**Background**
Our customers assemble small parts on automatic machines and still load steel sleeves by hand. We need a vibratory bowl feeder station that takes loose sleeves and hands them over singly, end first. The sleeves are 10 mm in diameter, 20 mm long and 8 g, with both ends alike. We expect to sell 100 stations a year.

**Goals**
- Deliver 50 sleeves a minute over two shifts, without lubricant near the parts.
- Run 30 minutes between hand fills, and still feed with 15 kg of sleeves in the bowl.
- Keep noise at 1 m below 75 dB(A), and pass no harmful shaking to the host.
- Let the operator reach a jam without tools.
- Let a fitter retune the drive without lifting off the bowl.
- Cost no more than 7,000 euros to make.

**Constraints**
- Working and shut, it fits within 1,150 × 1,100 mm in plan. Nothing stands higher than 1,350 mm, so that the operator can fill it from the floor.
- It weighs at most 260 kg empty, for the customers' lifting gear.
- Sleeves leave at least 500 mm above the floor and slide on by gravity in the host's hose, which fits a 15 mm tube.
- The host has two upright 18 mm pins, 136 mm above the floor. They are 619 mm apart along its front and 749 mm apart square to it.
- The host supplies 230 V, 50 Hz, 6 A in all, 24 V DC and air at 6 bar. It has the emergency stop.
- Indoor factory use, 10 to 40 °C.

We are a builder of special machinery with machining, sheet metal, welding, printing and assembly shops. Established suppliers do castings, forgings, mouldings, springs, windings, gears, surface treatment, electronics, rubber and catalogue parts.

## Design

**What fifty sleeves a minute ask**

Nose to tail, 50 sleeves of 20 mm need 1 m/min of track. Many arrive crosswise or in pairs and must fall back, so I plan for 4 m/min. Half an hour's stock is 50 × 30 × 8 g = 12 kg. I rate the hopper for 15 kg and the bowl for 20 kg. Loose sleeves pack to about 3 kg per litre, so 20 kg needs nearly 7 litres. A bowl of 440 × 160 mm holds that when about a third full.

**Stacking it on one stand**

Sleeves must leave above 500 mm, so bowl, hopper and escapement stand on a deck 580 mm up. The drop tube ends at 559 mm. The bowl's rim comes to 1,036 mm and the hopper's cover to 1,206 mm.

A hopper on its own stand would need more floor and could drift from the bowl's inlet. I carry it on an 80 × 80 arm from the same base plate. The arm leans 21°, which brings its head 117 mm outward, nearer the hopper's middle. Pointed straight out to the right, the hopper would make the station 482 + 740 = 1,222 mm long, which is too much. Turned to 54°, the plan is 1,010 × 975 mm.

The legs and rails are slotted aluminium profile. A welded frame would need a fixture, straightening and paint. The profile needs a saw, a drill and a tap, and its slots also hold rails, cable ties and the bin's tray. Two 40 × 40 stays reach the host's pins.

On four feet under the legs, the full station would tip at an estimated 9°, or 6° with its feet swivelled, and could crush someone. So a 20 mm steel beam joins the two right legs from below and carries the rear one's foot out under the hopper, 135 mm further right and 220 mm further back. With 30 kg in a brimful hopper, an empty bowl and swivelled feet, the centre of mass lies an estimated 745 mm up and 155 mm inside the nearest line between two feet. The station then tips at 11.8°, past the customary 10°. It is pinned before filling all the same.

**Throwing the bowl a hundred times a second**

Mains at 50 Hz pulls a magnet 100 times a second. Springs fixed to the stand would send the whole torque that swings the bowl into the host: an estimated 0.53 kg m² × (628/s)² × 0.06° = 220 N m. So the springs stand on a grey iron counter-mass, which floats on three rubber buffers. Half as high again, it would shake less, but it would add about 40 kg and pass the 260 kg limit. The casting above the springs is aluminium, so that less mass has to swing.

One central magnet pulling down is the simple choice. The leaves lean 20° at 186 mm radius, so the bowl sinks only 68 mm per radian. A mean torque of 82 N m would then ask 1,210 N. Three magnets pulling round the axis at 118 mm need about 232 N each, or 695 N together. They win on pole area and draw 4.05 A.

Their air gap is 1.1 mm. The outer pole edge lies at 166 mm, so the gap would shut at 0.38°. I allow 0.2°.

Each of the three packs has twelve leaves of 35 × 2 mm, free over 66 mm. A leaf gives 12EI/L³ = 200 N/mm, which makes about 283 kN m/rad for all 36. Their lean also bends them edgewise, which raises it to about 377, and the castings' give lowers it to an estimated 290. With an estimated 0.53 kg m² to swing, that is nearly 120 Hz empty and about 111 Hz with 20 kg of sleeves, if a fifth of them moves along. That clears the pull by only 11 Hz, on estimates, so both must be measured before the leaf count is fixed. At 0.1° a leaf bends 0.35 mm and sees some 100 to 130 MPa. Leaves 3 mm thick would need only three or four a pack, but one leaf would then shift its pack's stiffness by a quarter or more. Here it shifts it by a twelfth.

The bolts take 10 to 13 leaves. The upper ones pass through their lugs from behind into tapped nuts, and draw out downward. The lower ones draw out beneath the bowl, so it can stay in place.

**Sorting with an 8 mm ledge**

The 30 mm track climbs 50 mm a turn and falls 6° toward the wall, so round parts keep to it. A wiper about 13 mm above it at the wall passes a lying sleeve and stops a standing one. For the last 35° the track narrows to 8 mm. A sleeve along the wall has its centre 5 mm out and stays. One lying across has its centre 10 mm out and falls, as does a second one alongside.

**One sleeve at a time**

A 15 mm tube with a 12 mm bore takes the file round a 45 mm bend. A 20 mm sleeve has 1 mm to spare there. With an 11 mm bore it would just touch both sides. A fork light barrier looks through the tube above about twelve sleeves, some 14 seconds' stock, and stops the bowl when the tube is full.

Two pins that open in turn would need a second actuator or a linkage. A single acetal slide does both jobs: it carries one sleeve 40 mm to the drop tube, and its top holds back the next. At 200 mm/s, both strokes take 0.4 s of the 1.2 s available. The slide is 19.6 mm high, less than a sleeve, so it passes under the next one.

**Topping up the bowl**

A belt hopper brings rollers, bearings and a motor. A shaken trough needs only one magnet and leaf springs, on the same principle as the bowl. Its six leaves of 58 × 3 mm give about 840 N/mm each. I estimate 145 Hz empty and 114 Hz with 15 kg, so no fill within its rating brings it down to 100 Hz. A pendulum in the bowl starts it, and an interlock keeps it off while the bowl stands.

**Quiet, yet open by hand**

Rolled 1.5 mm steel panels with 15 mm foam surround the bowl, under a clear hinged lid. The front leaf lifts by hand, and four toggle latches free the front panel. Bolted panels would be cheaper, but would need a tool at every jam. A 135 mm gap between the two left posts stays open, because the air cylinder passes out through it.

**Control within the price**

Each drive has a triac controller that cuts the mains phase. A variable-frequency drive with a motion sensor would hold the stroke steady, but 7,000 euros argues against two of them. Spring packs do the tuning instead.

**Making a hundred a year**

- The counter-mass (iron) and top casting (A356) are sand cast. A die-casting tool for the aluminium one would not pay at 100 a year. Both are machined at the spring seats.
- Bowl and trough are 304 sheet and bar, cut, rolled or folded, then TIG welded.
- Panels, deck, base plate and foot beam are laser cut. The escapement's housing, cover and slide are milled.
- Leaves are cut from hardened strip, and the bowl's have ground edges.
- The controller cases are moulded, 200 a year, which is few for a tool. It therefore has two plates and no slides, and holes across its draw are drilled.
- Cylinder, sensors, buffers, latches, hinge, feet, connectors and bin are bought.

**Order of assembly**

1. Slide rails and stays into the legs' slots and tighten them, then fit foot beam, feet, deck and base plate.
2. Build the drive on the bench: magnets and their wiring, top casting, spring packs, buffers, plate, jacket.
3. Lower it in. Fit the closed controllers and their earth strap, then the bowl.
4. Fit escapement, posts, magazine tube and level sensor, and tie the sensors' cables to the posts.
5. Fit rear and front panels, then the lid.
6. Add arm, hopper, side panel and bin. Tie up the other cables, connect the host and tune. Level a weighed 15 kg of sleeves in the trough and scribe its fill line there.

**Verdict against the brief**

- **50 sleeves a minute:** to be tested over two shifts, also for cracks in the leaves. Full pull gives an estimated 0.06° with the bowl empty, just short of the 0.065° for 4 m/min, but far above the 1 m/min needed. If too few sleeves arrive, fewer leaves raise the stroke, as far as the full bowl's frequency allows. No oil is used near the sleeves; only the bought air cylinder is greased inside.
- **Singly, end first:** met by size; a 20 mm sleeve can't turn in the 12 mm bore, and the 19.6 mm slide holds only one.
- **30 minutes between fills:** met; 15 kg lasts 37 minutes.
- **15 kg in the bowl:** rated for 20 kg; feeding at that fill to be tested.
- **Noise and shaking:** to be tested. The open gap is the weak place; above 75 dB(A) at 1 m, a lined cover must close it round the cylinder. The customers have yet to say what shaking their host bears.
- **Jam without tools:** met in the bowl and the hopper; missed in the magazine tube and the escapement, which are screwed shut. Before release, hand knobs must replace the screws that hold the tube and the escapement's cover. Alone, they would let a hand in at the moving slide, so an interlock must stop the bowl and vent the cylinder as soon as either is loosened. Its switches, the valve that vents both air lines and the way it stops the bowl have still to be worked out. The model below has neither knobs nor interlock.
- **Retuning with the bowl on:** met, once the panels and jacket are off.
- **Plan and height:** met, 1,010 × 975 × 1,206 mm against 1,150 × 1,100 × 1,350 mm; the lid swings up to about 1,230 mm.
- **Mass:** an estimated 235 kg against 260 kg, too close to call met until the first station is weighed.
- **Outlet height:** met, 559 mm against 500 mm, on a 15 mm tube.
- **Host pins:** met; the 18 mm eyes lie 136 mm up, 464 + 155 = 619 mm and 160 + 589 = 749 mm apart.
- **Supply:** the magnets draw 4.95 A by calculation; to be tested.
- **10 to 40 °C:** to be tested, above all at the coils and triacs.
- **Cost:** not costed; quotes and shop hours must be summed against the 7,000 euros before release.

These weak spots stay open:

- The hopper's trough holds about 10 litres, twice what 15 kg of sleeves takes. A line scribed inside it after tuning, which the model below doesn't show, marks the level that a weighed 15 kg reaches, but nothing stops an overfill, which could bring the trough down to the 100 Hz pull. Lower walls, or a level switch that stops it, must prevent that.
- With a full hopper, the throw is much stronger at the lip than at the rear.
- The castings' give makes the spring rate uncertain, so the last leaf is settled at tuning.
- Without stroke feedback, the feed rate drifts with the fill. If it drops below 50 a minute, the bowl needs a motion sensor and a controller that uses it.
- All spring screws need tightening again after an hour's run.

design.py (build123d, millimetres) builds the pieces and their assembly, and ends with product, the parts list, where each made piece names the folder of its shop programs. Part 1 of 6:

FILE: design.py
"""Vibratory bowl feeder station: stand, bowl drive, bowl, sound hood, hopper, escapement and two controllers."""
from math import acos, asin, atan2, cos, degrees, hypot, pi, radians, sin, sqrt, tan

from build123d import *


UP = (Align.CENTER, Align.CENTER, Align.MIN)
DOWN = (Align.CENTER, Align.CENTER, Align.MAX)
CLEAR = {3: 3.4, 4: 4.5, 5: 5.5, 6: 6.6, 8: 9, 10: 11, 12: 13}
COUNTERBORE = {5: 10, 6: 11, 8: 15, 10: 18}
PITCH = {3: 0.5, 4: 0.7, 5: 0.8, 6: 1, 8: 1.25, 10: 1.5, 12: 1.75}
TAP_DRILL = {3: 2.5, 4: 3.3, 5: 4.2, 6: 5, 8: 6.8, 10: 8.5, 12: 10.2}
WASHER_T = {3: 0.5, 4: 0.8, 6: 1.6, 10: 2, 12: 2.5}
SUNK_HEAD = 0.62  # a countersunk head's height, in diameters
EDGE_BREAK = 0.5
RUN_ON = 3  # pitches by which a blind core hole is deeper than its thread
SENSOR_THREAD, NOSE_THREAD, GLAND_THREAD = (12, 1), (16, 1.5), (16, 1.5)  # fine threads: diameter, pitch
STEEL, SHEET, STAINLESS, ALUMINIUM, PROFILE = "mild steel S235", "steel DC01", "stainless steel 304", "aluminium 6061-T6", "aluminium 6063-T6"
SLOTS = {40: (8.2, 4.5, 20, 8, 12.25, 6.8), 20: (5, 1.8, 11.5, 3.1, 6.35, 4.3)}  # slots I8 and I5: mouth, lip, width, knee, floor, core

# Stand
GRID = 40
STAND_W, STAND_D = 430, 360
LEG_X, LEG_Y = STAND_W / 2 - GRID, STAND_D / 2 - GRID / 2
LEG_Z, LEG_L = 80, 500
FOOT_D, FOOT_H, FOOT_PLATE_T = 76, 95, 20
FOOT_PAD_D, FOOT_PAD_T = 74, 3
FOOT_OUT = (310, 380)  # the rear right foot stands under the hopper: brimful, alone and on swivelled feet, the station tips at 11.8 degrees
BEAM_FEET, BEAM_END = [(LEG_X, -LEG_Y), FOOT_OUT], 32
CORE_TAP, POST_TAP, ARM_TAP = 26, 16, 30
LONG_RAIL_L, SIDE_RAIL_L = STAND_W - 4 * GRID, STAND_D - 2 * GRID
STUB_RAIL_L, CROSS_RAIL_L = 180, STAND_D - GRID
LOW_RAIL_Z, HIGH_RAIL_Z = LEG_Z + GRID, 350
STAY_Z, SIDE_STAY_L, REAR_STAY_L = 136, 222, 382  # pin both to the host before filling
CONNECTOR_D, CONNECTOR_DEEP, CONNECTOR_IN = 20, 16, 20
CONNECTOR_SEAT, CONNECTOR_AXIS = 19, 7.5
FORK_BASE, FORK_EYE, FORK_R, FORK_PIN = 8, 27, 18, 18  # the host's eye, as large as the fork's, clears the base and its sunk screw
FORK_TAB = (8, 8, 3)  # four tabs key the fork in the stay's slots
PEG_GRIP = 0.08

# Deck and hood
DECK_Z, DECK_T, DECK_R = LEG_Z + LEG_L, 8, 276
DECK_TOP = DECK_Z + DECK_T
BASE_T, BASE_R, BASE_EDGE_X = 15, 261, -263
BASE_TOP = DECK_TOP + BASE_T
TONGUE_L, TONGUE_W = 378, 84
CABLE_HOLE, HEAD_HOLE, EYE_CIRCLE = 30, 20, 240
SENSOR_HOLES, SENSOR_HOLE = [(-218, -236), (232, 52)], 16
POST, POST_L, POST_CAP_T = 40, 448, 3
POST_TOP = DECK_TOP + POST_L
CORNER_X, CORNER_Y = -279, -290
CORNER_POST, LEFT_POST, RIGHT_POST = (CORNER_X + POST / 2, CORNER_Y + POST / 2), (-253, -95), (249, 0)
REAR_POST_R, REAR_POST_TURN = 253.5, 70  # the wall parts beside the hopper arm, so that its panels come off past it
POST_CORES = [(POST / 4, POST / 4), (-POST / 4, -POST / 4)]
WALL_R, WALL_T, WALL_H = 265, 1.5, 456
FRONT_EDGE, REAR_EDGE = (CORNER_X + POST + 0.15, CORNER_Y + 6), (LEFT_POST[0] - 14.5, LEFT_POST[1] + POST / 2 + 0.05)
TUCK, EDGING_GAP, NOTCH_PLAY = 4, 1.3, 2  # the side panel's far edge is pushed into a rubber channel in the rear post's slot
SIDE_SWING_AT, SIDE_SWING = (260, 715, 0), 3  # unlatched, the side panel swings so far off the right post, and is then drawn out past the hopper arm
LINER_T, LINER_LIFT, LINER_H, LINER_SHORT = 15, 27, 418, 3
TRIM_T, TRIM_H = 2, 10
LID_Z, LID_T, LID_CORNER = DECK_TOP + WALL_H + TRIM_T, 4, (CORNER_X + 8, CORNER_Y + 6)
LID_TOP = LID_Z + LID_T
LID_HOLE, HINGE_HOLE, RIVET_HOLE = 6, 3.6, 3.1  # the lid's holes leave it room to grow with warmth
HINGE_Y, HINGE_TURN, HINGE_L, HINGE_W, HINGE_T, KNUCKLE_D, KNUCKLES = -88, 4, 460, 15, 0.8, 4, 23
HINGE_RIVETS, HINGE_RIVET_PITCH, HINGE_RIVET_OFF = 5, 105, 9.5
COLLAR_X0, COLLAR_X1, COLLAR_W, COLLAR_H, COLLAR_LEAN = -36, 66, 132, 34, 25
INLET_X, INLET_L, INLET_W, INLET_R = 22, 72, 116, 5
LATCH_Z = (650, 998)
# Shut, the hook's pivot lies behind the lever's and 11 to 16 degrees past centre: the latch draws 14, and its pull keeps the lever on its stops
LEVER_PIVOT, HOOK_PIVOT, HOOK_L, HOOK_RAKE = (-4, 0, 14), (-6.5, 0, 3.5), 58, 3.5
LATCH_W, LATCH_T, LATCH_RIVET_Y, LATCH_STOP = 27, 1.5, 6, 5
LEVER_L, LEVER_BACK, LEVER_R, LEVER_T = 65, 9, 8, 1.2

# Bowl drive, size 400
SPACER_D, SPACER_H, SPACER_CIRCLE = 39, 29, 325
DRIVE_PLATE_D, DRIVE_PLATE_T = 410, 20
DRIVE_Z = BASE_TOP + SPACER_H + DRIVE_PLATE_T
DRIVE_D, DRIVE_H = 440, 228
BUFFER_D, BUFFER_H, BUFFER_STUD, BUFFER_CIRCLE, BUFFER_TURN = 50, 30, 28, 350, 45
MASS_Z, MASS_H, MASS_D = DRIVE_Z + BUFFER_H, 77, 436.8
MASS_TOP = MASS_Z + MASS_H
MASS_CHAMFER, MASS_PARTING, MOAT, MOAT_W, GLAND_TAP = 2, 68, 3, 8, 12
GROOVE_R, GROOVE_W, GROOVE_H, WELL_R, MASS_RIB = (94, 164), 22, 40, 33, 28
DRAFT, CAST_FILLET = 2, 4
JACKET_T, JACKET_H, JACKET_SCREW_Z, JACKET_SCREW_TURN = 1.5, 186, 61, 86
JACKET_ARC, STRAP_ARC = (-3, 116.7), (112.5, 122.5)  # degrees from a shell's screw
JACKET_HOLE = 6.6  # wide, so that the shells can be pulled tight on the counter mass
SPIGOT_D, SPIGOT_H, BOWL_CIRCLE, BOWL_SCREWS = 300, 4, 320, 12
SEAT_Z = DRIVE_Z + DRIVE_H - SPIGOT_H
TOP_D, TOP_T, TOP_WEB, TOP_PARTING, TOP_PAD, PAD_L = 335, 24, 12, -12, 3, 64
SPIGOT_FIT, HUB_R, DISH_R = 0.1, 20, 125
PACK_R, PACK_Y, PACK_Z, SPRING_LEAN = 186, 12, 806, 20  # a pack's middle lies on a radius, where its leaves are sheared least
PACK_TURNS, PACK_LEAVES = (0, 120, 240), (12, 12, 12)  # for tuning, the same bolts take 10 to 13 leaves
LEAF_L, LEAF_W, LEAF_T, LEAF_HOLES = 106, 35, 2, 86
SHIM_T, CLAMP_L, CLAMP_T, CLAMP_R, SPRING_NUT_T = 1, 20, 12, 1, 15
LEAF_HOLE, LEAF_R, SPRING_TAP = 12.5, 1.5, 32
CHEEK, SEAT_RELIEF, SEAT_FLOOR = LEAF_W / 2 + 0.1, 8.5, -LEAF_L / 2 - 1  # a machined cheek lines up each pack's ends
LOWER_LUG, UPPER_LUG, LUG_R = (152, 206, -48, 48, 21), (142, 206, 4, 70, 45), 10  # x and y from and to, height; corners
LUG_NOSE = (174, -24, 188)  # the upper cheek reaches past the spring nut and keeps it from turning with its bolt
LUG_GRIP = 35  # the upper bolts pass through their lugs from behind, and draw out downward, away from the bowl
LUG_END, FIXTURE_CIRCLE, FIXTURE_TURN = -54, 210, 10  # for milling, the top casting is screwed down on its faced lugs
MAGNET_R, MAGNET_Y, MAGNET_Z, MAGNET_TURN = 118, -10, 803, 60
WELD_LAND, FLANGE_T, POTTING_T, BRACKET_SLOT = 5, 1.5, 2, 3
# Magnets: centre leg, stack, air gap, from the pole's middle down to the floor and up to the roof, the bracket's height, foot and wall, screw, span of the armature's screws
BOWL_MAGNET = dict(leg=32, stack=40, gap=1.1, floor=MAGNET_Z - MASS_TOP, roof=SEAT_Z - TOP_T - MAGNET_Z, high=69, foot=49, wall=14, screw=10, span=28)
# The 36 leaves give 377 kN m/rad on rigid seats and 290 on the castings, against 0.53 kg m2: 120 Hz empty, 111 Hz with the rated fill, of which a fifth moves along
BOWL_SWING = 0.2  # the room that it has: 4 m/min takes 0.065 degrees, the full pull gives 0.06 empty and 0.1 filled, and the air gaps would shut at 0.38
BOWL_LEAD = 2 * pi * PACK_R * tan(radians(SPRING_LEAN))

# Bowl, for sleeves 10 x 20
PART_L = 20
BOWL_D, BOWL_H, BOWL_T, FLOOR_T = 440, 160, 2, 3
BOWL_R = BOWL_D / 2 - BOWL_T
TRACK_W, TRACK_PITCH, OUTLET_H = 30, 50, 140
SELECTOR_W, SELECTOR_TURN = 8, 35  # a part that lies across, or beside another, falls off it
TRACK_TURN = 360 * (OUTLET_H - FLOOR_T - BOWL_T) / TRACK_PITCH - SELECTOR_TURN
TRACK_BANK = 6  # the track falls toward the wall, so that round parts keep to it
RAMP_TURN, RAMP_BEVEL, RAMP_GAP = 30, 4, 0.05  # degrees; the unbanked ramp ends above the track's raised inner edge, so parts step down
TRACK_R = BOWL_R - 0.1
OUTLET_L, OUTLET_W, OUTLET_SIDE, OUTLET_GAP, OUTLET_NOTCH, OUTLET_TURN = 90, 12, 10, 2, 23, 270
OUTLET_R = BOWL_R - OUTLET_W / 2
WIPER_TURN, WIPER_Z, WIPER_SLANT, WIPER_L, WIPER_H, WIPER_TAB, WIPER_BRACE = 330, 145, 35, 66, 14, 12, 27.4
WIPER_RISE = 6.5  # its lower edge follows the track, so the gap never narrows and no part wedges
RING_D, RING_T = 340, 6
BOWL_SET = 3  # degrees either way in the floor's arc slots, or 11 at the outlet: the bowl is turned up to a gauge in the outlet's gap, then clamped
FLOOR_TAB_W, FLOOR_TAB_PLAY = 12, 0.4  # a tab in a notch of the wall clocks the slots to the outlet for welding
CONE_R, CONE_SKIRT, CONE_H, CONE_T = 183, 12, 33, 1.5  # its skirt lies so near the track that no part gets between

# Escapement; x runs along the cylinder from the magazine tube
MAGAZINE_AT, ESCAPEMENT_Z, ESCAPEMENT_TURN = (-178, -199.5), 717, 5
TUBE_D, TUBE_BORE, TUBE_BEND, TUBE_SOCKET, TUBE_SEAT = 15, 12, 45, 8, 15.1
LEAD_IN, SIGHT_HOLE = 1, 7
MAGAZINE_RUN = sqrt(hypot(*MAGAZINE_AT) ** 2 - OUTLET_R**2) - OUTLET_L - OUTLET_GAP
STROKE = 40
CYLINDER_X, CYLINDER_L, CYLINDER_W, CYLINDER_H, CYLINDER_NOSE = -59, 122, 29, 25, 10
CYLINDER_HOLES, PORT_IN = (21, 17), 11
CYLINDER_R, CYLINDER_CAP, CYLINDER_SEAM = 3.5, 24, 0.3
HOSE_D, HOSE_MOUTH, RING_SLEEVE, THROTTLE_KNOB = 4, (19, 0, 12), 7, (9, 10, 15)
REED_Y, REED_L, REED_W, REED_X = 5.5, 25, 4.5, (-95, -55)
# The slide is lower than a part, so it passes under the next one; the part's top runs in a groove of the cover
SLIDE_X0, SLIDE_X1, SLIDE_W, SLIDE_H, ROD_THREAD = -47, 9, 18, PART_L - 0.4, 12
ROD_NUT_H, ROD_SLOT, NUT_ROOM, NUT_ROOM_R = 3, 6.2, (8, 14.4, 6.3), 2.2  # the room's length, width and height over the rod's axis
SLIDE_WEB = ROD_THREAD - 2 * ROD_NUT_H
CHANNEL_W, CHANNEL_R, COVER_GROOVE = SLIDE_W + 0.2, 4.5, 0.7
HOUSING_X1, HOUSING_W, HOUSING_FLOOR, HOUSING_COVER_T = 51, 34, 11, 8
HOUSING_Z0, HOUSING_Z1 = -SLIDE_H / 2 - HOUSING_FLOOR, SLIDE_H / 2 + 0.2
CHANNEL_Z = -SLIDE_H / 2 - 0.05
MAGAZINE_SEAT = HOUSING_Z1 + 3  # the tube slides 2 up or down, to meet the outlet once the buffers have settled
MAGAZINE_RISE = SEAT_Z + OUTLET_H + TUBE_BORE / 2 - 1 - ESCAPEMENT_Z - MAGAZINE_SEAT
HOUSING_SCREWS = [(x, y) for x in (-46, 26) for y in (-13, 13)]
PILLAR_X, PILLAR_L, PILLAR_W, PILLAR_SCREWS, PILLAR_GRIP = -19, 24, 20, (-25, -13), 4
SHOE_X, SHOE_L, SHOE_W, SHOE_T, SHOE_SCREWS = -10, 74, 34, 16, (-38.5, 18.5)
SHOE_Z = BASE_TOP - ESCAPEMENT_Z
DROP_TUBE_L = 145
HOLDER_Z, HOLDER_T, HOLDER_FOOT, HOLDER_FACE, HOLDER_END = 935, 20, 7, 20, 14
BARRIER_W, BARRIER_L, BARRIER_T, BARRIER_GAP, BARRIER_DEEP, BARRIER_TIP = 40, 50, 10, 20, 25, 6  # fork light barrier
BARRIER_SCREWS = [(x, -32) for x in (-7, 7)]
SIGHT_Z = HOLDER_Z + (HOLDER_T + BARRIER_T) / 2 - ESCAPEMENT_Z - MAGAZINE_SEAT
HOLDER_SCREW = (CORNER_POST[0] + POST / 4 - MAGAZINE_AT[0], CORNER_POST[1] + POST / 2 - MAGAZINE_AT[1])
SENSOR_L, SET_SCREW_L = 35, 8

# Level sensor
LEVEL_X, LEVEL_Z, LEVEL_SWING = 100, 1026, 45
BRACKET_T, BRACKET_TOP, BRACKET_LEG, BRACKET_SCREW_Z = 3, 1042, 58, (1018, 993)
BRACKET_X, BRACKET_W = RIGHT_POST[0] - POST / 2, 36
BRACKET_EAR, BRACKET_TIES, TIE_SLOT = 18, (175, 140), (7, 3)  # the cable crosses the bowl's rim on top of an ear, and is then tied along the arm's edge
FORK_W, FORK_D, FORK_H, FORK_SCREWS = 36, 30, 45, [(-12, 9.5), (12, 9.5)]
PENDULUM_W, PENDULUM_T, PENDULUM_L, PENDULUM_EYE = 24, 1.5, 95, 2.1
STOP_PIN_R, PIN_SEAT, LEVEL_SENSOR_DROP = 14, 4, 20
CLIP_AT, CLIP_BORE, CLIP_T = FORK_W + 0.4, 3.2, 0.6  # retaining washer DIN 6799

# Hopper; x runs outward from the bowl's axis
HOPPER_TURN = 54
ARM_X, ARM_LEAN, ARM_TOP, ARM_GRIP = 326, 21, 907, 9
ARM_L = (ARM_TOP - BASE_TOP) / cos(radians(ARM_LEAN))
SHELF_X0, SHELF_X1, SHELF_W, SHELF_T = 293, 664, 116, 20
MOUNT_D, MOUNT_H, MOUNT_STUD, MOUNT_SEAT = 30, 20, 20, 2
MOUNTS = [(x, y) for x in (322, 638) for y in (-43, 43)]
LOWER_X0, LOWER_X1, LOWER_W, SUPPORT_T = 297, 672, 106, 28
LOWER_Z = ARM_TOP + SHELF_T + MOUNT_H
UPPER_X0, UPPER_Z, UPPER_W, UPPER_GRIP = 345, 1033, 90, 15
HOPPER_PACK_X, HOPPER_MAGNET_X, HOPPER_MID_Z = (350, 615), 470, 1004
HOPPER_LEAN = 45  # the throw runs through the centres of mass of base and part-filled trough, so the drive hardly pitches on its mounts
HOPPER_LEAF_L, HOPPER_LEAF_W, HOPPER_LEAF_T, HOPPER_LEAF_HOLES = 112, 58, 3, 92
HOPPER_LEAF_SCREWS, HOPPER_LEAVES, HOPPER_CLAMP_T = (-20, 0, 20), 3, 10
HOPPER_PACK_T = HOPPER_LEAVES * (HOPPER_LEAF_T + SHIM_T) + SHIM_T
HOPPER_MAGNET = dict(leg=30, stack=26, gap=0.6, floor=HOPPER_MID_Z - LOWER_Z - SUPPORT_T, roof=UPPER_Z - HOPPER_MID_Z, high=47, foot=29, wall=9, screw=6, span=50)
POCKET_W, POCKET_R, POCKET_END, CLAMP_TAP, HOPPER_TAP, EARTH_TAP = 72, 6, 11.5, 16, 14, 9
NOTCH_X, NOTCH_R = 612, 9  # a notch behind the rear springs keeps the overhung mass low
# Six leaves of 840 N/mm tune the trough to 145 Hz empty and 114 Hz with all 15 kg moving along, so no fill up to that brings it down to the 100 Hz pull
HOPPER_STROKE = 0.3  # the full pull gives 0.09 empty and 0.24 at most; from lip to rear end the floor throws at 1.4 to 1.7 g empty, and 3.9 to 1.8 g full
SIDE_COVER_Z0, SIDE_COVER_Z1, SIDE_COVER_T = 950, 1058, 2
SIDE_SCREWS, SIDE_TAP, SIDE_PLUG, PLUG_HOLE = [(308, 961), (486, 961), (650, 961)], 8, (604, 1022), 10
END_SCREWS = [(s * (LOWER_W + POCKET_W) / 4, 969) for s in (-1, 1)]
WEIGHT_L, WEIGHT_H, WEIGHT_SLOPE, WEIGHT_SCREW_Y, WEIGHT_GRIP = 68, 121, 13, 42.5, 50
CARRIER_X0, CARRIER_X1, CARRIER_W, CARRIER_T = 71, 669, 100, 12
CARRIER_Z = UPPER_Z + SUPPORT_T
TROUGH_Z, TROUGH_T, TROUGH_R = CARRIER_Z + CARRIER_T, 1.5, 4
LIP_X, BIN_FRONT_X, FLOOR_END_X, TROUGH_END_X = 46, 309, 673, 738
FLOOR_W, LIP_W, TROUGH_W = 90, 128, 234
SHOULDER_H, LIP_H, GATE_H, TROUGH_H = 79, 62, 53, 131
FLANK_ANGLE, BACK_ANGLE = (degrees(atan2(SHOULDER_H, run)) for run in ((TROUGH_W - FLOOR_W) / 2, TROUGH_END_X - FLOOR_END_X))
BEND_RELIEF = 8  # between cheek and wall
REAR_BOSSES, FRONT_BOSSES = ([(x, y) for x in row for y in (-28, 28)] for row in ((420, 575), (110,)))
BOSS_D, BOSS_H, BOSS_POCKET = 20, 9, 28
HOPPER_LID_T, HOPPER_RIM_T = 3, 2
GRIP_L, GRIP_W = 70, 24  # finger slot in the cover
BIN_X, BIN_Y, BIN_Z, BIN_L, BIN_W, BIN_H = 262, -134.5, 749, 236, 140, 122  # it stands just outside the shelf, and lifts straight up
TRAY_X0, TRAY_X1, TRAY_W, TRAY_H, TRAY_T, TRAY_SCREW_Z = 300, 505, 157, 51, 3, 775
TRAY_OFF, TRAY_SPACER_D = 16, 29
TRAY_SCREW_X = [ARM_X + (TRAY_SCREW_Z - BASE_TOP) * tan(radians(ARM_LEAN)) + s * GRID / 2 / cos(radians(ARM_LEAN)) for s in (-1, 1)]

# Controllers
CONTROLLER_X, CONTROLLER_Y, CONTROLLER_Z = -LONG_RAIL_L / 2 + STUB_RAIL_L + GRID, (-87.5, 47), 300
CASE_W, CASE_H, CASE_D, CASE_KNEE, CASE_SLOPE, CASE_T, CASE_R = 104, 222, 137, 91, 6.5, 3, 4
CASE_DRAFT, WINDOW_DRAFT, CASE_FILLET = 1, 10, 0.8
SINK_T, FIN_H, FIN_GAP, FIN_PITCH, FIN_GAPS = 14, 9, 4, 6, 6
GASKET_T, GASKET_W, RIM_X = 4, 5, SINK_T + 2.55  # the rim squeezes the foam by 36%, or 30% with the ears' play taken up
SINK_SCREW_Z = [HIGH_RAIL_Z - CONTROLLER_Z + s * GRID / 2 for s in (-1, 1)]
RAIL_GRIP, SINK_TAP = 27, 9.5  # a shut controller is screwed on through the cross rail, from behind
EAR_Y, EAR_W, EAR_L, EAR_T = 46.5, 9, 14.5, 2.4
BOARD_W, BOARD_H, BOARD_T, BOARD_R, BOARD_Z, BOARD_HOLES, BOARD_HOLE, STANDOFF_H = 90, 150, 1.6, 2, 125, (79, 138), 3.2, 10
TRIAC_AT, TRIAC_PITCH, TRIAC_HOLE, TRIAC_BACK, TRIAC_ACCESS, TRIAC_TAB = (21.5, -39.5), 5.08, 1.2, 15.9, 7, 1.3  # its middle lead on the board; its screw lies behind
KEYPAD_W, KEYPAD_H, KEYPAD_T, KEYPAD_UP, TAIL_UP = 94, 124, 1.2, 65, 8
KEYS, KEY_D = [(x, y) for x in (-30, -6, 28) for y in (4, -18)] + [(28, -44)], 13
DISPLAY_W, DISPLAY_H, DISPLAY_UP, PANE_LAP, PANE_T = 68, 18, 38, 3, 1
DISPLAY_X, DISPLAY_HOLES, DISPLAY_BACKPACK = 113, (75, 31), 13
SOCKET_H, SOCKET_BACK, GLAND_H, DRIVE_PLUG_L, SENSOR_PLUG_L, REED_PLUG_L, HOST_PLUG_L = 5, 12, 25, 56, 52, 32, 85
HOOD_W, HOOD_INSERT, HOOD_ENTRY = 27, 17, (30, 0, 41)  # the drive plug's hood is angled: its cable leaves at one side
OUTPUT_PORT, SENSOR_PORT, MAINS_PORT, ENABLE_PORT, SWITCH_PORT = (10, 75), (-3, 52), (-6, 29), (22, 29), (32, 51)
OUTPUT_THREAD, PORT_PLAY, PORT_NUT_H = (20, 1.5), 0.5, 3  # sockets and glands sit in plain holes, with lock nuts
LINK_X, LINK_Y = 100, 25  # the gland of the cable between the controllers, under the case
SWITCH_HOLE, SWITCH_TABS, SWITCH_BACK = (19, 12.7), 7, 17.1
SWITCH_WALL, SWITCH_LAND = 2, 2.5  # the wall is thinned for the switch's snap arms
SEAL_T, SEAL_SQUEEZED, SENSOR_FLANGE = 0.5, 0.4, 20  # under the flanges of switch and sockets

# Wiring
REED_LEAD_D, MARKER_L = 3.5, 23
SENSOR_LEAD_D, HOPPER_GLAND, SHELF_HOLE = 3.5, (388, 40), 25
TIE_BRIDGES = {40: (18, 9), 20: (12, 7)}  # width and height of the tie blocks for each slot
TIE_LUG, TIE_LUG_T = 11, 2.5  # a screwed tie mount's lug: its hole from the bridge, thickness
DRIVE_EARTH, HOPPER_EARTH, LUG_T, SERRATED_T = (135, 18), (360, -30), 0.8, 0.8
SINK_EARTH_Z, STRAP_Z, STAND_EARTH_Y = (14, 44), 150, -20
TERMINAL_X, HOPPER_TERMINAL, TERMINAL_L, TERMINAL_H, TERMINAL_PITCH, TERMINAL_GRIP = 66, (395, -35), 40, 17, 12, 8


def at(point, way=(0, 0, 1)):
    """A place whose z points along way."""
    return Location(Plane(origin=point, z_dir=way))


def frame(point, x_dir, z_dir):
    return Location(Plane(origin=point, x_dir=x_dir, z_dir=z_dir))


def polar(radius, angle):
    return Vector(radius * cos(radians(angle)), radius * sin(radians(angle)))


def circle_of(diameter, count, z=0, start=0):
    return [Pos(0, 0, z) * Pos(polar(diameter / 2, start + 360 * k / count)) for k in range(count)]


def tangent(point, radius, side):
    """The angle at which a line from point touches the circle, anticlockwise (1) or clockwise (-1) from it."""
    return degrees(atan2(point[1], point[0]) + side * acos(radius / hypot(*point))) % 360


def rail_end(x, way, faces):
    """Connector places at one end of a rail that lies along x: x points into the rail, z out of its face."""
    return [frame((x, y, z), (way, 0, 0), out) for y, z, out in faces]


FLIP = Rot(180, 0, 0)
EDGES = [(0, s * GRID, (0, 0, s)) for s in (1, -1)]
FLANK = [(GRID / 2, s * GRID / 2, (0, 1, 0)) for s in (1, -1)]
LONG_RAIL_ENDS = rail_end(0, 1, EDGES) + rail_end(LONG_RAIL_L, -1, EDGES)
SIDE_RAIL_ENDS = rail_end(0, 1, EDGES) + rail_end(SIDE_RAIL_L, -1, EDGES)
STUB_RAIL_ENDS = rail_end(0, 1, EDGES) + rail_end(STUB_RAIL_L, -1, FLANK)
CROSS_RAIL_ENDS = rail_end(0, 1, FLANK)
SINK_SEATS = [at((LEG_Y - GRID / 2 - y, GRID / 2 - RAIL_GRIP, s * GRID / 2), (0, -1, 0)) for y in CONTROLLER_Y for s in (-1, 1)]
STAY_ENDS = rail_end(0, 1, [(0, s * GRID / 2, (0, 0, s)) for s in (1, -1)])

LEGS = [Pos(a * LEG_X, b * LEG_Y) for b in (-1, 1) for a in (-1, 1)]
FEET = [*LEGS[:3], Pos(*FOOT_OUT)]
CORES = [Pos(s * GRID / 2, 0) for s in (-1, 1)]
LEG_CORES = [leg * core for leg in LEGS for core in CORES]
LEG_MOUTHS = [core * end for end in (FLIP, Pos(0, 0, LEG_L)) for core in CORES]
POST_MOUTHS = [Pos(*core) * end for end in (FLIP, Pos(0, 0, POST_L)) for core in POST_CORES]
POSTS = [Pos(*CORNER_POST), Pos(*LEFT_POST), Pos(*RIGHT_POST) * Rot(0, 0, 90), Pos(polar(REAR_POST_R, REAR_POST_TURN)) * Rot(0, 0, REAR_POST_TURN + 180)]
POST_SCREWS = [post * Pos(*core) for post in POSTS for core in POST_CORES]
LID_SCREWS = [post * Pos(*POST_CORES[0]) for post in POSTS[1:]]
HINGE = Pos(0, HINGE_Y) * Rot(0, 0, HINGE_TURN)
HINGE_HOLES = {s: [Pos((k - HINGE_RIVETS // 2) * HINGE_RIVET_PITCH, s * HINGE_RIVET_OFF) for k in range(HINGE_RIVETS)] for s in (1, -1)}

LEAN_SIN, LEAN_COS = sin(radians(SPRING_LEAN)), cos(radians(SPRING_LEAN))
# A spring pack's place: x up along the leaves, z out of its seats
PACKS = [Rot(0, 0, turn) * frame((PACK_R, PACK_Y, PACK_Z), (0, LEAN_SIN, LEAN_COS), (0, -LEAN_COS, LEAN_SIN)) for turn in PACK_TURNS]
HOPPER_PACKS = [Pos(x, 0, HOPPER_MID_Z) * Rot(0, HOPPER_LEAN - 90, 0) * Pos(0, 0, -HOPPER_PACK_T / 2) for x in HOPPER_PACK_X]
# The hopper's packs lie on the lower support and under the upper one: x toward the leaves' middle, z out of the seat
LOWER_SEATS = [pack * Pos(-HOPPER_LEAF_HOLES / 2, 0) for pack in HOPPER_PACKS]
UPPER_SEATS = [pack * Pos(HOPPER_LEAF_HOLES / 2, 0, HOPPER_PACK_T) * Rot(0, 180, 0) for pack in HOPPER_PACKS]
# Their pockets, each milled from the support's nearer end: z along the cutter, y away from the wall
POCKET_WAYS = [Pos(-POCKET_END, 0) * turn for turn in (Rot(0, 0, -90), Location(Plane.YZ))]
LOWER_POCKETS, UPPER_POCKETS = ([seat * cut for seat, cut in zip(seats, POCKET_WAYS)] for seats in (LOWER_SEATS, UPPER_SEATS[::-1]))
# A magnet's place: the middle of its pole face, y the way it pulls
MAGNETS = [Rot(0, 0, turn + MAGNET_TURN) * Pos(MAGNET_R, MAGNET_Y, MAGNET_Z) for turn in PACK_TURNS]
HOPPER_POLE = Pos(HOPPER_MAGNET_X, 0, HOPPER_MID_Z) * Rot(0, 0, -90)
JACKET_SCREWS = [Rot(0, 0, JACKET_SCREW_TURN + turn) * at((DRIVE_D / 2, 0, JACKET_SCREW_Z), (1, 0, 0)) for turn in PACK_TURNS]
BOWL_TURN = tangent(MAGAZINE_AT, OUTLET_R, 1) - OUTLET_TURN
ESCAPEMENT = Pos(*MAGAZINE_AT) * Rot(0, 0, ESCAPEMENT_TURN)
HOPPER = Rot(0, 0, HOPPER_TURN)
ARM = Pos(ARM_X, 0, BASE_TOP) * Rot(0, ARM_LEAN, 0)
ARM_CORES = [Pos(a * GRID / 2, b * GRID / 2, a * GRID / 2 * tan(radians(ARM_LEAN))) for a in (-1, 1) for b in (-1, 1)]
ARM_MOUTHS = [core * end for core in ARM_CORES for end in (Pos(0, 0, -2) * FLIP, Pos(0, 0, ARM_L + 2))]
ARM_FOOT_SCREWS = [ARM * core * Pos(0, 0, -ARM_GRIP) * FLIP for core in ARM_CORES]
ARM_HEAD_SCREWS = [ARM * core * Pos(0, 0, ARM_L + ARM_GRIP) for core in ARM_CORES]
MAGAZINE_MOUTH = at((MAGAZINE_RUN, 0, MAGAZINE_RISE), (1, 0, 0))
SIGHT = Rot(0, 0, -BOWL_TURN) * at((TUBE_D / 2, 0, SIGHT_Z), (1, 0, 0))
NOSE_LOCK = Pos(CYLINDER_X + CYLINDER_NOSE / 2, 0)  # a set screw from below keeps the cylinder level
PENDULUM_BACK = Plane.XZ.offset(-PENDULUM_EYE - PENDULUM_T)
STOP_PIN = Rot(-LEVEL_SWING, 0, 0) * Pos(0, PENDULUM_EYE - 2, -STOP_PIN_R)
CYLINDER_PORTS = [frame((x, CYLINDER_W / 2, 0), (-1, 0, 0), (0, 1, 0)) for x in (PORT_IN - CYLINDER_L, -PORT_IN)]
HOSE_PORT, KNOB_SEAT = at(HOSE_MOUTH, (1, 0, 0)), at(THROTTLE_KNOB, (1, 0, 0))
BOARD = frame((SINK_T, 0, BOARD_Z), (0, 1, 0), (1, 0, 0))
STANDOFFS = [BOARD * Pos(a * BOARD_HOLES[0] / 2, b * BOARD_HOLES[1] / 2) for a in (-1, 1) for b in (-1, 1)]
TERMINAL_ROWS = [Pos((k - 1.5) * TERMINAL_L / 4, 0, TERMINAL_H) for k in range(4)]
KEYPAD = Pos(CASE_D, 0, CASE_KNEE) * Rot(0, -CASE_SLOPE, 0) * frame((0, 0, KEYPAD_UP), (0, 1, 0), (1, 0, 0))
WINDOW, TAIL = KEYPAD * Pos(0, DISPLAY_UP), KEYPAD * Pos(0, TAIL_UP)
DISPLAY = frame((DISPLAY_X, 0, round(WINDOW.position.Z)), (0, 1, 0), (1, 0, 0))
DISPLAY_SCREWS = [Pos(a * DISPLAY_HOLES[0] / 2, b * DISPLAY_HOLES[1] / 2) * FLIP for a in (-1, 1) for b in (-1, 1)]
TRIAC_LEADS, TRIAC_SCREW = [Pos(TRIAC_AT) * Pos(k * TRIAC_PITCH, 0) for k in (1, 0, -1)], Pos(TRIAC_AT) * Pos(0, -TRIAC_BACK)
CASE_SCREWS = [Pos(SINK_T / 2, s * EAR_Y) * end for s in (-1, 1) for end in (FLIP, Pos(0, 0, CASE_H))]
SINK_MOUNTS = [at((0, 0, z), (-1, 0, 0)) for z in SINK_SCREW_Z]
LINK_PORT = Pos(RIM_X, LINK_Y) * Rot(0, -CASE_DRAFT, 0) * Pos(LINK_X - RIM_X, 0) * FLIP
# Earth screws: their wires leave along x. On the heat sink: mains lead, output, and the strap to the stand
SINK_EARTHS = [frame((SINK_T, 0, z), (0, s, 0), (1, 0, 0)) for z, s in zip(SINK_EARTH_Z, (-1, 1))] + [frame((0, EAR_Y, STRAP_Z), (0, 0, -1), (-1, 0, 0))]
TERMINAL_SCREWS = [Pos(0, s * TERMINAL_PITCH / 2) for s in (-1, 1)]
TIE_MOUNTS = [Pos(x, y) * Rot(0, 0, turn) * FLIP for x, y, turn in ((-90, -70, 240), (-150, -215, 210))]  # under the deck, x along the cable
TIE_MOUNT_SCREWS = [mount * Pos(-TIE_LUG, 0) for mount in TIE_MOUNTS]


# ---------------------------------------------------------------- features


def holes(places, diameter, depth):
    """Holes that run against the z of each place."""
    with Locations(*places):
        Cylinder(diameter / 2, depth, align=DOWN, mode=Mode.SUBTRACT)


def tapped(places, size, depth):
    """Blind tapped holes: the thread, and the core hole beyond it."""
    holes(places, size, depth)
    holes(places, TAP_DRILL[size], depth + RUN_ON * PITCH[size])


def countersinks(places, bore, depth):
    with Locations(*places):
        Cone(bore / 2, bore / 2 + depth, depth, align=DOWN, mode=Mode.SUBTRACT)


def counterbores(seats, size, grip, above):
    """Clearance holes under the screw heads' seats, and room for the heads over them."""
    holes(seats, CLEAR[size], grip)
    holes([seat * FLIP for seat in seats], COUNTERBORE[size], above)


def raised(places, z):
    return [Pos(0, 0, z) * place for place in places]


def block(x0, x1, y0, y1, z0, z1, mode=Mode.ADD):
    with Locations((x0, y0, z0)):
        Box(x1 - x0, y1 - y0, z1 - z0, align=Align.MIN, mode=mode)


def prism(plane, points, amount, both=False, mode=Mode.ADD, rounds=()):
    """A polygon extruded along the plane's normal; rounds lists (corner, radius)."""
    with BuildSketch(plane, mode=Mode.PRIVATE) as outline:
        Polygon(*[tuple(point)[:2] for point in points], align=None)
        for corner, radius in rounds:
            fillet(outline.vertices().sort_by_distance((*tuple(points[corner])[:2], 0))[0], radius)
    extrude(outline.sketch, amount, dir=plane.z_dir, both=both, mode=mode)


def turned(points, rounds=()):
    """A profile of (radius, z), revolved about z; rounds lists (corner, radius)."""
    with BuildSketch(Plane.XZ, mode=Mode.PRIVATE) as profile:
        Polygon(*points, align=None)
        for corner, radius in rounds:
            fillet(profile.vertices().sort_by_distance((*points[corner], 0))[0], radius)
    revolve(profile.sketch, Axis.Z)


def drafted(plane, x0, x1, y0, y1, height, radius, draft=DRAFT, mode=Mode.ADD):
    """A cast block with round corners that narrows away from the plane, above it or below."""
    middle = Location(plane) * Pos((x0 + x1) / 2, (y0 + y1) / 2)
    with BuildSketch(Plane(middle if height > 0 else middle * FLIP), mode=Mode.PRIVATE) as root:
        RectangleRounded(x1 - x0, y1 - y0, radius)
    extrude(root.sketch, abs(height), taper=draft, mode=mode)


def hexagon(flats, z, height, mode=Mode.ADD):
    with BuildSketch(Plane.XY.offset(z), mode=Mode.PRIVATE) as outline:
        RegularPolygon(flats / 2, 6, major_radius=False)
    extrude(outline.sketch, height, mode=mode)


def fold(plane, a, b, angle, thickness, radius):
    """Bends a sheet that lies on plane up along its edge a to b (metal on the left). Gives the flange's plane: x from b to a, y away from the bend."""
    start, end = plane.from_local_coords(tuple(b)[:2]), plane.from_local_coords(tuple(a)[:2])
    along, rise = (end - start).normalized(), plane.z_dir * thickness
    axis = Axis(start + plane.z_dir * (thickness + radius), along)
    revolve(Face(Wire.make_polygon([start, end, end + rise, start + rise])), axis, angle)
    normal = plane.z_dir.rotate(Axis((0, 0, 0), along), angle)
    return Plane(axis.position - normal * (thickness + radius), along, normal)


def slotted(width, height, grid=GRID):
    """The section of a slotted aluminium profile."""
    mouth, lip, wide, knee, floor, core = SLOTS[grid]
    half = [(mouth / 2, 0), (mouth / 2, -lip), (wide / 2, -lip), (wide / 2, -knee), (wide / 2 - floor + knee, -floor)]
    slot = [(-x, y) for x, y in half] + half[::-1]
    web = wide / 2 - 0.075 * grid
    quarter = [(floor, height / 2 - 0.35 * grid), (web, height / 2 - 0.225 * grid), (web, height / 2 - lip)]
    if grid < GRID:
        quarter = [(x - 1.5 * (k > 0), y) for k, (x, y) in enumerate(quarter)]
    upper = quarter + [(-x, y) for x, y in quarter[::-1]]
    with BuildSketch(mode=Mode.PRIVATE) as section:
        RectangleRounded(width, height, grid / 10)
        for turn, across, out in ((0, width, height), (90, height, width), (180, width, height), (270, height, width)):
            with Locations(*[Rot(0, 0, turn) * Pos((k + 0.5) * grid - across / 2, out / 2) for k in range(across // grid)]):
                Polygon(*slot, align=None, mode=Mode.SUBTRACT)
        on_face = [v for v in section.vertices() if max(abs(v.X) - width / 2, abs(v.Y) - height / 2) > -0.01]
        fillet([v for v in on_face if min(abs(v.X) - width / 2, abs(v.Y) - height / 2) < -grid / 4], grid / 50)
        with GridLocations(grid, grid, width // grid, height // grid):
            Circle(core / 2, mode=Mode.SUBTRACT)
        for turn in [0] * (width > grid) + [90] * (height > grid):
            Polygon(*upper, *[(-x, -y) for x, y in upper], align=None, rotation=turn, mode=Mode.SUBTRACT)
    return section.sketch


# ---------------------------------------------------------------- standard parts


def shank(size, length):
    tip = min(0.6, 0.12 * size)
    return [(0, -length), (size / 2 - tip, -length), (size / 2, tip - length), (size / 2, 0)]


def make_cap_screw(size, length):
    head, key = {3: (5.5, 2.5), 4: (7, 3), 5: (8.5, 4), 6: (10, 5), 8: (13, 6), 10: (16, 8), 12: (18, 10)}[size]
    with BuildPart() as screw:
        turned([*shank(size, length), (head / 2, 0), (head / 2, 0.9 * size), (head / 2 - 0.09 * size, size), (0, size)])
        hexagon(key, 0.45 * size, size, Mode.SUBTRACT)
    return screw.part


def make_button_screw(size, length):
    head, key = {4: (7.6, 2.5), 5: (9.5, 3), 6: (10.5, 4), 8: (14, 5)}[size]
    high = 0.55 * size
    with BuildPart() as screw:
        with BuildSketch(Plane.XZ):
            with BuildLine():
                Polyline((0.62 * key, high), (0, high), *shank(size, length), (head / 2, 0), (head / 2, 0.15 * high))
                RadiusArc((head / 2, 0.15 * high), (0.62 * key, high), -0.6 * head)
            make_face()
        revolve(axis=Axis.Z)
        hexagon(key, 0.4 * high, high, Mode.SUBTRACT)
    return screw.part


def make_sunk_screw(size, length, key):
    head = SUNK_HEAD * size
    with BuildPart() as screw:
        turned([*shank(size, length)[:-1], (size / 2, -head), (size / 2 + head, 0), (0, 0)])
        hexagon(key, -0.7 * head, head, Mode.SUBTRACT)
    return screw.part


def make_hexagon_screw(size, length):
    flats, head = {10: (16, 6.4), 12: (18, 7.5)}[size]
    with BuildPart() as bolt:
        turned([*shank(size, length), (0, 0)])
        hexagon(flats, 0, head)
    return bolt.part


def make_set_screw():
    with BuildPart() as screw:
        turned([*shank(5, SET_SCREW_L), (0, 0)])
        hexagon(2.5, -3, 3, Mode.SUBTRACT)
    return screw.part


def make_tapping_screw():
    with BuildPart() as screw:
        turned([(0, -6.5), (0.2, -6.5), (1.1, -4.7), (1.1, 0), (2.1, 0), (2.1, 1.05), (1.4, 1.8), (0, 1.8)])
        with Locations(Pos(0, 0, 0.8), Pos(0, 0, 0.8) * Rot(0, 0, 90)):
            Box(2.2, 0.5, 2, align=UP, mode=Mode.SUBTRACT)
    return screw.part


def make_nut(size, flats, height, collar=0):
    with BuildPart() as nut:
        hexagon(flats, 0, height)
        Cylinder(0.47 * flats, height + collar, align=UP)
        Hole(size / 2)
    return nut.part


def make_ring(outside, bore, height):
    with BuildPart() as ring:
        Cylinder(outside / 2, height, align=UP)
        Hole(bore / 2)
    return ring.part


def make_spacer(outside, bore, height):
    with BuildPart() as spacer:
        Cylinder(outside / 2, height, align=UP)
        chamfer(spacer.edges().filter_by(GeomType.CIRCLE), EDGE_BREAK)
        Hole(bore / 2)
    return spacer.part


def make_rivet(grip):
    with BuildPart() as rivet:
        with BuildSketch(Plane.XZ):
            with BuildLine():
                Polyline((2.6, -grip), (1.5, -grip), (1.5, 0), (2.6, 0))
                RadiusArc((2.6, 0), (0.3, 1.8), -2.8)
                Polyline((0.3, 1.8), (0, 1.8), (0, -grip - 1.8), (0.3, -grip - 1.8))
                RadiusArc((0.3, -grip - 1.8), (2.6, -grip), -2.8)
            make_face()
        revolve(axis=Axis.Z)
    return rivet.part


def make_slot_nut(grid, size):
    """It lies along x, under the profile's face at z = 0."""
    mouth, lip, wide, knee, floor, _ = SLOTS[grid]
    half = [(mouth / 2 - 0.2, -0.6 * lip), (mouth / 2 - 0.2, -lip), (0.36 * wide, -lip), (0.36 * wide, -knee), (mouth / 2 + 0.5, 0.75 - floor)]
    with BuildPart() as nut:
        prism(Plane.YZ.offset(-2.5), [(-y, z) for y, z in half] + half[::-1], size + 1.5, both=True)
        Hole(size / 2)
    return nut.part


def make_buffer(diameter, height, size, stud):
    """Rubber mount with a stud above and a tapped insert below."""
    rim, waist = diameter / 2, diameter / 2 - 1
    with BuildPart() as buffer:
        turned([(0, 0), (rim, 0), (rim, 2), (waist, 3), (waist, height - 3), (rim, height - 2), (rim, height), (size / 2, height), (size / 2, height + stud), (0, height + stud)])
        holes([FLIP], size, size)
    return buffer.part


def make_grommet(hole):
    """Its four fingers snap under the base plate, and line the deck's hole too."""
    rim, length = hole / 2, DECK_T + BASE_T
    with BuildPart() as grommet:
        turned([(rim - 2, -length), (rim - 0.5, -length), (rim + 0.5, -BASE_T), (rim, -BASE_T), (rim, 0), (rim + 2, 0), (rim + 2, 2), (rim - 2, 2)])
        with Locations(Pos(), Rot(0, 0, 90)):
            Box(hole + 2, 1.5, length, align=DOWN, mode=Mode.SUBTRACT)
    return grommet.part


def make_sensor():
    """Sensor M12 x 1; its face is at z = 0."""
    with BuildPart() as sensor:
        turned([(0, 0), (5.3, 0), (6, 0.7), (6, SENSOR_L - 5), (4, SENSOR_L - 4), (3, SENSOR_L), (0, SENSOR_L)])
    return sensor.part


# ---------------------------------------------------------------- stand


def make_leg():
    with BuildPart() as leg:
        extrude(slotted(2 * GRID, GRID), LEG_L)
        holes(LEG_MOUTHS, 8, CORE_TAP)
    return leg.part


def make_rail(length, ends):
    with BuildPart() as rail:
        extrude(Plane((0, 0, 0), (0, 0, 1), (1, 0, 0)) * slotted(2 * GRID, GRID), length)
        holes([end * Pos(CONNECTOR_IN, 0) for end in ends], CONNECTOR_D, CONNECTOR_DEEP)
    return rail.part


def make_long_rail():
    return make_rail(LONG_RAIL_L, LONG_RAIL_ENDS)


def make_side_rail():
    return make_rail(SIDE_RAIL_L, SIDE_RAIL_ENDS)


def make_stub_rail():
    return make_rail(STUB_RAIL_L, STUB_RAIL_ENDS)


def make_cross_rail():
    with BuildPart() as rail:
        add(make_rail(CROSS_RAIL_L, CROSS_RAIL_ENDS))
        counterbores(SINK_SEATS, 5, RAIL_GRIP, GRID - RAIL_GRIP)
    return rail.part


def make_stay(length):
    with BuildPart() as stay:
        extrude(Plane.YZ * slotted(GRID, GRID), length)
        holes([end * Pos(CONNECTOR_IN, 0) for end in STAY_ENDS], CONNECTOR_D, CONNECTOR_DEEP)
        holes([at((length, 0, 0), (1, 0, 0))], 8, CORE_TAP)
    return stay.part


def make_side_stay():
    return make_stay(SIDE_STAY_L)


def make_rear_stay():
    return make_stay(REAR_STAY_L)


def make_connector():
    with BuildPart() as connector:
        with Locations((CONNECTOR_IN, 0, -CONNECTOR_DEEP)):
            Cylinder(CONNECTOR_D / 2 - 0.03, CONNECTOR_DEEP - 0.5, align=UP)
        block(CONNECTOR_SEAT, GRID, -6.7, 6.7, -CONNECTOR_DEEP, 0, Mode.SUBTRACT)
        block(0, CONNECTOR_SEAT, -4.2, 4.2, -CONNECTOR_DEEP, -CONNECTOR_AXIS, Mode.SUBTRACT)
        holes([at((CONNECTOR_SEAT, 0, -CONNECTOR_AXIS), (1, 0, 0))], 8.4, CONNECTOR_SEAT)
    return connector.part


def make_half_hinge():
    """The fork by which a stay is pinned to the host machine."""
    with BuildPart() as fork:
        with BuildSketch(Plane.YZ):
            RectangleRounded(GRID, GRID, 4)
        extrude(amount=FORK_BASE)
        block(FORK_BASE, FORK_EYE, -FORK_R, FORK_R, -FORK_R, FORK_R)
        with Locations((FORK_EYE, 0)):
            Cylinder(FORK_R, 2 * FORK_R)
            Hole(FORK_PIN / 2)
        block(FORK_BASE, 2 * GRID, -GRID, GRID, -11, 11, Mode.SUBTRACT)
        with Locations(*[Rot(turn, 0, 0) * Pos(0, 0, GRID / 2 - SLOTS[GRID][1]) for turn in range(0, 360, 90)]):
            Box(*FORK_TAB, align=(Align.MAX, Align.CENTER, Align.MIN))
        holes([at((FORK_BASE, 0, 0), (1, 0, 0))], CLEAR[8], FORK_BASE)
        countersinks([at((FORK_BASE, 0, 0), (1, 0, 0))], 8, 8 * SUNK_HEAD)
    return fork.part


def make_rail_cap():
    with BuildPart() as cap:
        with BuildSketch():
            RectangleRounded(2 * GRID, GRID, 4)
        extrude(amount=4)
        fillet(cap.edges().group_by(Axis.Z)[-1], 1.5)
        with Locations(*CORES):
            Cylinder((SLOTS[GRID][-1] + PEG_GRIP) / 2, 8, align=DOWN)
    return cap.part


def make_foot_plate():
    with BuildPart() as plate:
        with BuildSketch():
            RectangleRounded(2 * GRID, GRID, 2)
        extrude(amount=FOOT_PLATE_T)
        Hole(6)  # foot M12
        counterbores([Pos(0, 0, FOOT_PLATE_T / 2) * core * FLIP for core in CORES], 8, FOOT_PLATE_T, FOOT_PLATE_T)
    return plate.part


def make_foot_beam():
    """It joins the two right legs from below, and carries the rear one's foot out under the hopper."""
    inner, outer, end = LEG_X - GRID, LEG_X + GRID, STAND_D / 2
    x, y = FOOT_OUT
    plan = [(inner, -end), (outer, -end), (outer, 80), (x + BEAM_END, y - 30), (x + BEAM_END, y + BEAM_END), (x - BEAM_END, y + BEAM_END), (inner + 30, end), (inner, end)]
    with BuildPart() as beam:
        prism(Plane.XY, plan, FOOT_PLATE_T, rounds=[(4, 20), (5, 20)])
        holes([Pos(*place, FOOT_PLATE_T) for place in BEAM_FEET], 12, FOOT_PLATE_T)  # feet M12
        counterbores(raised([leg * core * FLIP for leg in LEGS[1::2] for core in CORES], FOOT_PLATE_T / 2), 8, FOOT_PLATE_T, FOOT_PLATE_T)
    return beam.part


def make_foot():
    with BuildPart() as foot:
        with BuildSketch(Plane.XZ) as profile:
            Polygon((0, 0), (FOOT_PAD_D / 2, 0), (FOOT_PAD_D / 2, FOOT_PAD_T), (FOOT_D / 2, FOOT_PAD_T), (FOOT_D / 2, 11),
                    (11, 19), (11, 22), (7.5, 24), (7.5, 34), (6, 35), (6, FOOT_H), (0, FOOT_H), align=None)
            fillet(profile.vertices().group_by(Axis.X)[-1].sort_by(Axis.Y)[-1], 6)
        revolve(axis=Axis.Z)
    return foot.part


# ---------------------------------------------------------------- deck and hood


def teardrop(radius, corner, thickness):
    """A disc, drawn out along two tangents to the points of its corner."""
    Cylinder(radius, thickness, align=UP)
    prism(Plane.XY, [(0, 0), polar(radius, tangent(corner[0], radius, -1)), *corner, polar(radius, tangent(corner[-1], radius, 1))], thickness)


def tongue_and_holes(thickness, bush_room=0):
    """What deck and base plate share: the hopper arm's tongue, and the holes for legs, cables and drop tube."""
    with Locations(HOPPER * Pos(TONGUE_L / 2, 0)):
        Box(TONGUE_L, TONGUE_W, thickness, align=UP)
    holes(raised(LEG_CORES, thickness), CLEAR[8], thickness)
    holes([Pos(0, 0, thickness)], CABLE_HOLE + bush_room, thickness)
    holes([Pos(x, y, thickness) for x, y in SENSOR_HOLES], SENSOR_HOLE + bush_room, thickness)
    holes([ESCAPEMENT * Pos(STROKE, 0, thickness)], TUBE_D + 2, thickness)

def make_deck():
    with BuildPart() as deck:
        teardrop(DECK_R, [(CORNER_X, CORNER_Y + POST), (CORNER_X, CORNER_Y), (CORNER_X + POST, CORNER_Y)], DECK_T)
        tongue_and_holes(DECK_T, bush_room=2)
        holes(raised(POST_SCREWS, DECK_T), CLEAR[5], DECK_T)
        holes(TIE_MOUNT_SCREWS, 4, DECK_T)
        holes(circle_of(SPACER_CIRCLE, 4, DECK_T), HEAD_HOLE, DECK_T)
        heads = [(HOPPER * screw * Pos(0, 0, 10)).position for screw in ARM_FOOT_SCREWS]
        holes([Pos(head.X, head.Y, DECK_T) for head in heads], HEAD_HOLE, DECK_T)
    return deck.part


def make_base_plate():
    near, far, side = CORNER_Y + POST + 1, LEFT_POST[1] - POST / 2 - 1, CORNER_X + POST + 1
    nose = (side, FRONT_EDGE[1] + WALL_R - BASE_R)
    with BuildPart() as plate:
        Cylinder(BASE_R, BASE_T, align=UP)
        prism(Plane.XY, [(0, 0), (BASE_EDGE_X, far), (BASE_EDGE_X, near), (side, near), nose, polar(BASE_R, tangent(nose, BASE_R, 1))], BASE_T)
        with Locations(*POSTS[1:]):
            Box(POST + 2, POST + 2, BASE_T, align=UP, mode=Mode.SUBTRACT)
        tongue_and_holes(BASE_T)
        holes(circle_of(SPACER_CIRCLE, 4, BASE_T), CLEAR[10], BASE_T)
        holes([ESCAPEMENT * Pos(x, 0, BASE_T) for x in SHOE_SCREWS], 6, BASE_T)
        holes(circle_of(EYE_CIRCLE, 3, BASE_T, HOPPER_TURN), 10, BASE_T)  # M10 for eye bolts
        counterbores(raised([HOPPER * screw for screw in ARM_FOOT_SCREWS], -DECK_TOP), 8, BASE_T, BASE_T)
    return plate.part


def make_post():
    with BuildPart() as post:
        extrude(slotted(POST, POST, POST // 2), POST_L)
        holes(POST_MOUTHS, 5, POST_TAP)
    return post.part


def make_post_cap(drilled=False):
    with BuildPart() as cap:
        with BuildSketch():
            RectangleRounded(POST, POST, 2)
        extrude(amount=POST_CAP_T)
        chamfer(cap.edges().group_by(Axis.Z)[-1], 0.8)
        with Locations(*[(x, -y) for x, y in POST_CORES]):
            Cylinder((SLOTS[POST // 2][-1] + PEG_GRIP) / 2, 6, align=DOWN)
        if drilled:
            holes([Pos(*POST_CORES[0], POST_CAP_T)], CLEAR[5], POST_CAP_T)
    return cap.part


def panel_run(edge, side, post):
    """A panel that leaves that edge flat, then runs anticlockwise (1) or clockwise (-1) to the post at that angle: side, flat length, and the angles between which it is rolled."""
    return side, sqrt(hypot(*edge) ** 2 - WALL_R**2), tangent(edge, WALL_R, side), post - side * POST_ANGLE


POST_ANGLE = degrees(asin(POST / 2 / (WALL_R - WALL_T)))
FRONT_RUN, REAR_RUN, SIDE_RUN = panel_run(FRONT_EDGE, 1, 360), panel_run(REAR_EDGE, -1, REAR_POST_TURN), (-1, 0, REAR_POST_TURN - POST_ANGLE, POST_ANGLE)
TUCK_TURN, NOTCH_TURN = SIDE_RUN[2] + degrees(TUCK / WALL_R), HOPPER_TURN - degrees(asin((TONGUE_W / 2 + NOTCH_PLAY) / WALL_R))
# The side panel is cut back to its far edge where it stands on the base plate's tongue, and under the rear post's cap: from which angle, and between which heights
SIDE_NOTCHES = [(NOTCH_TURN, 0, BASE_T), (SIDE_RUN[2], POST_L - NOTCH_PLAY, WALL_H)]


def panel_plane(run, radius):
    """The plane of that panel's flat end, from where the rolling begins: y up, z inward."""
    start = run[2]
    return Plane(polar(radius, start), polar(1, start - 90), polar(-1, start))
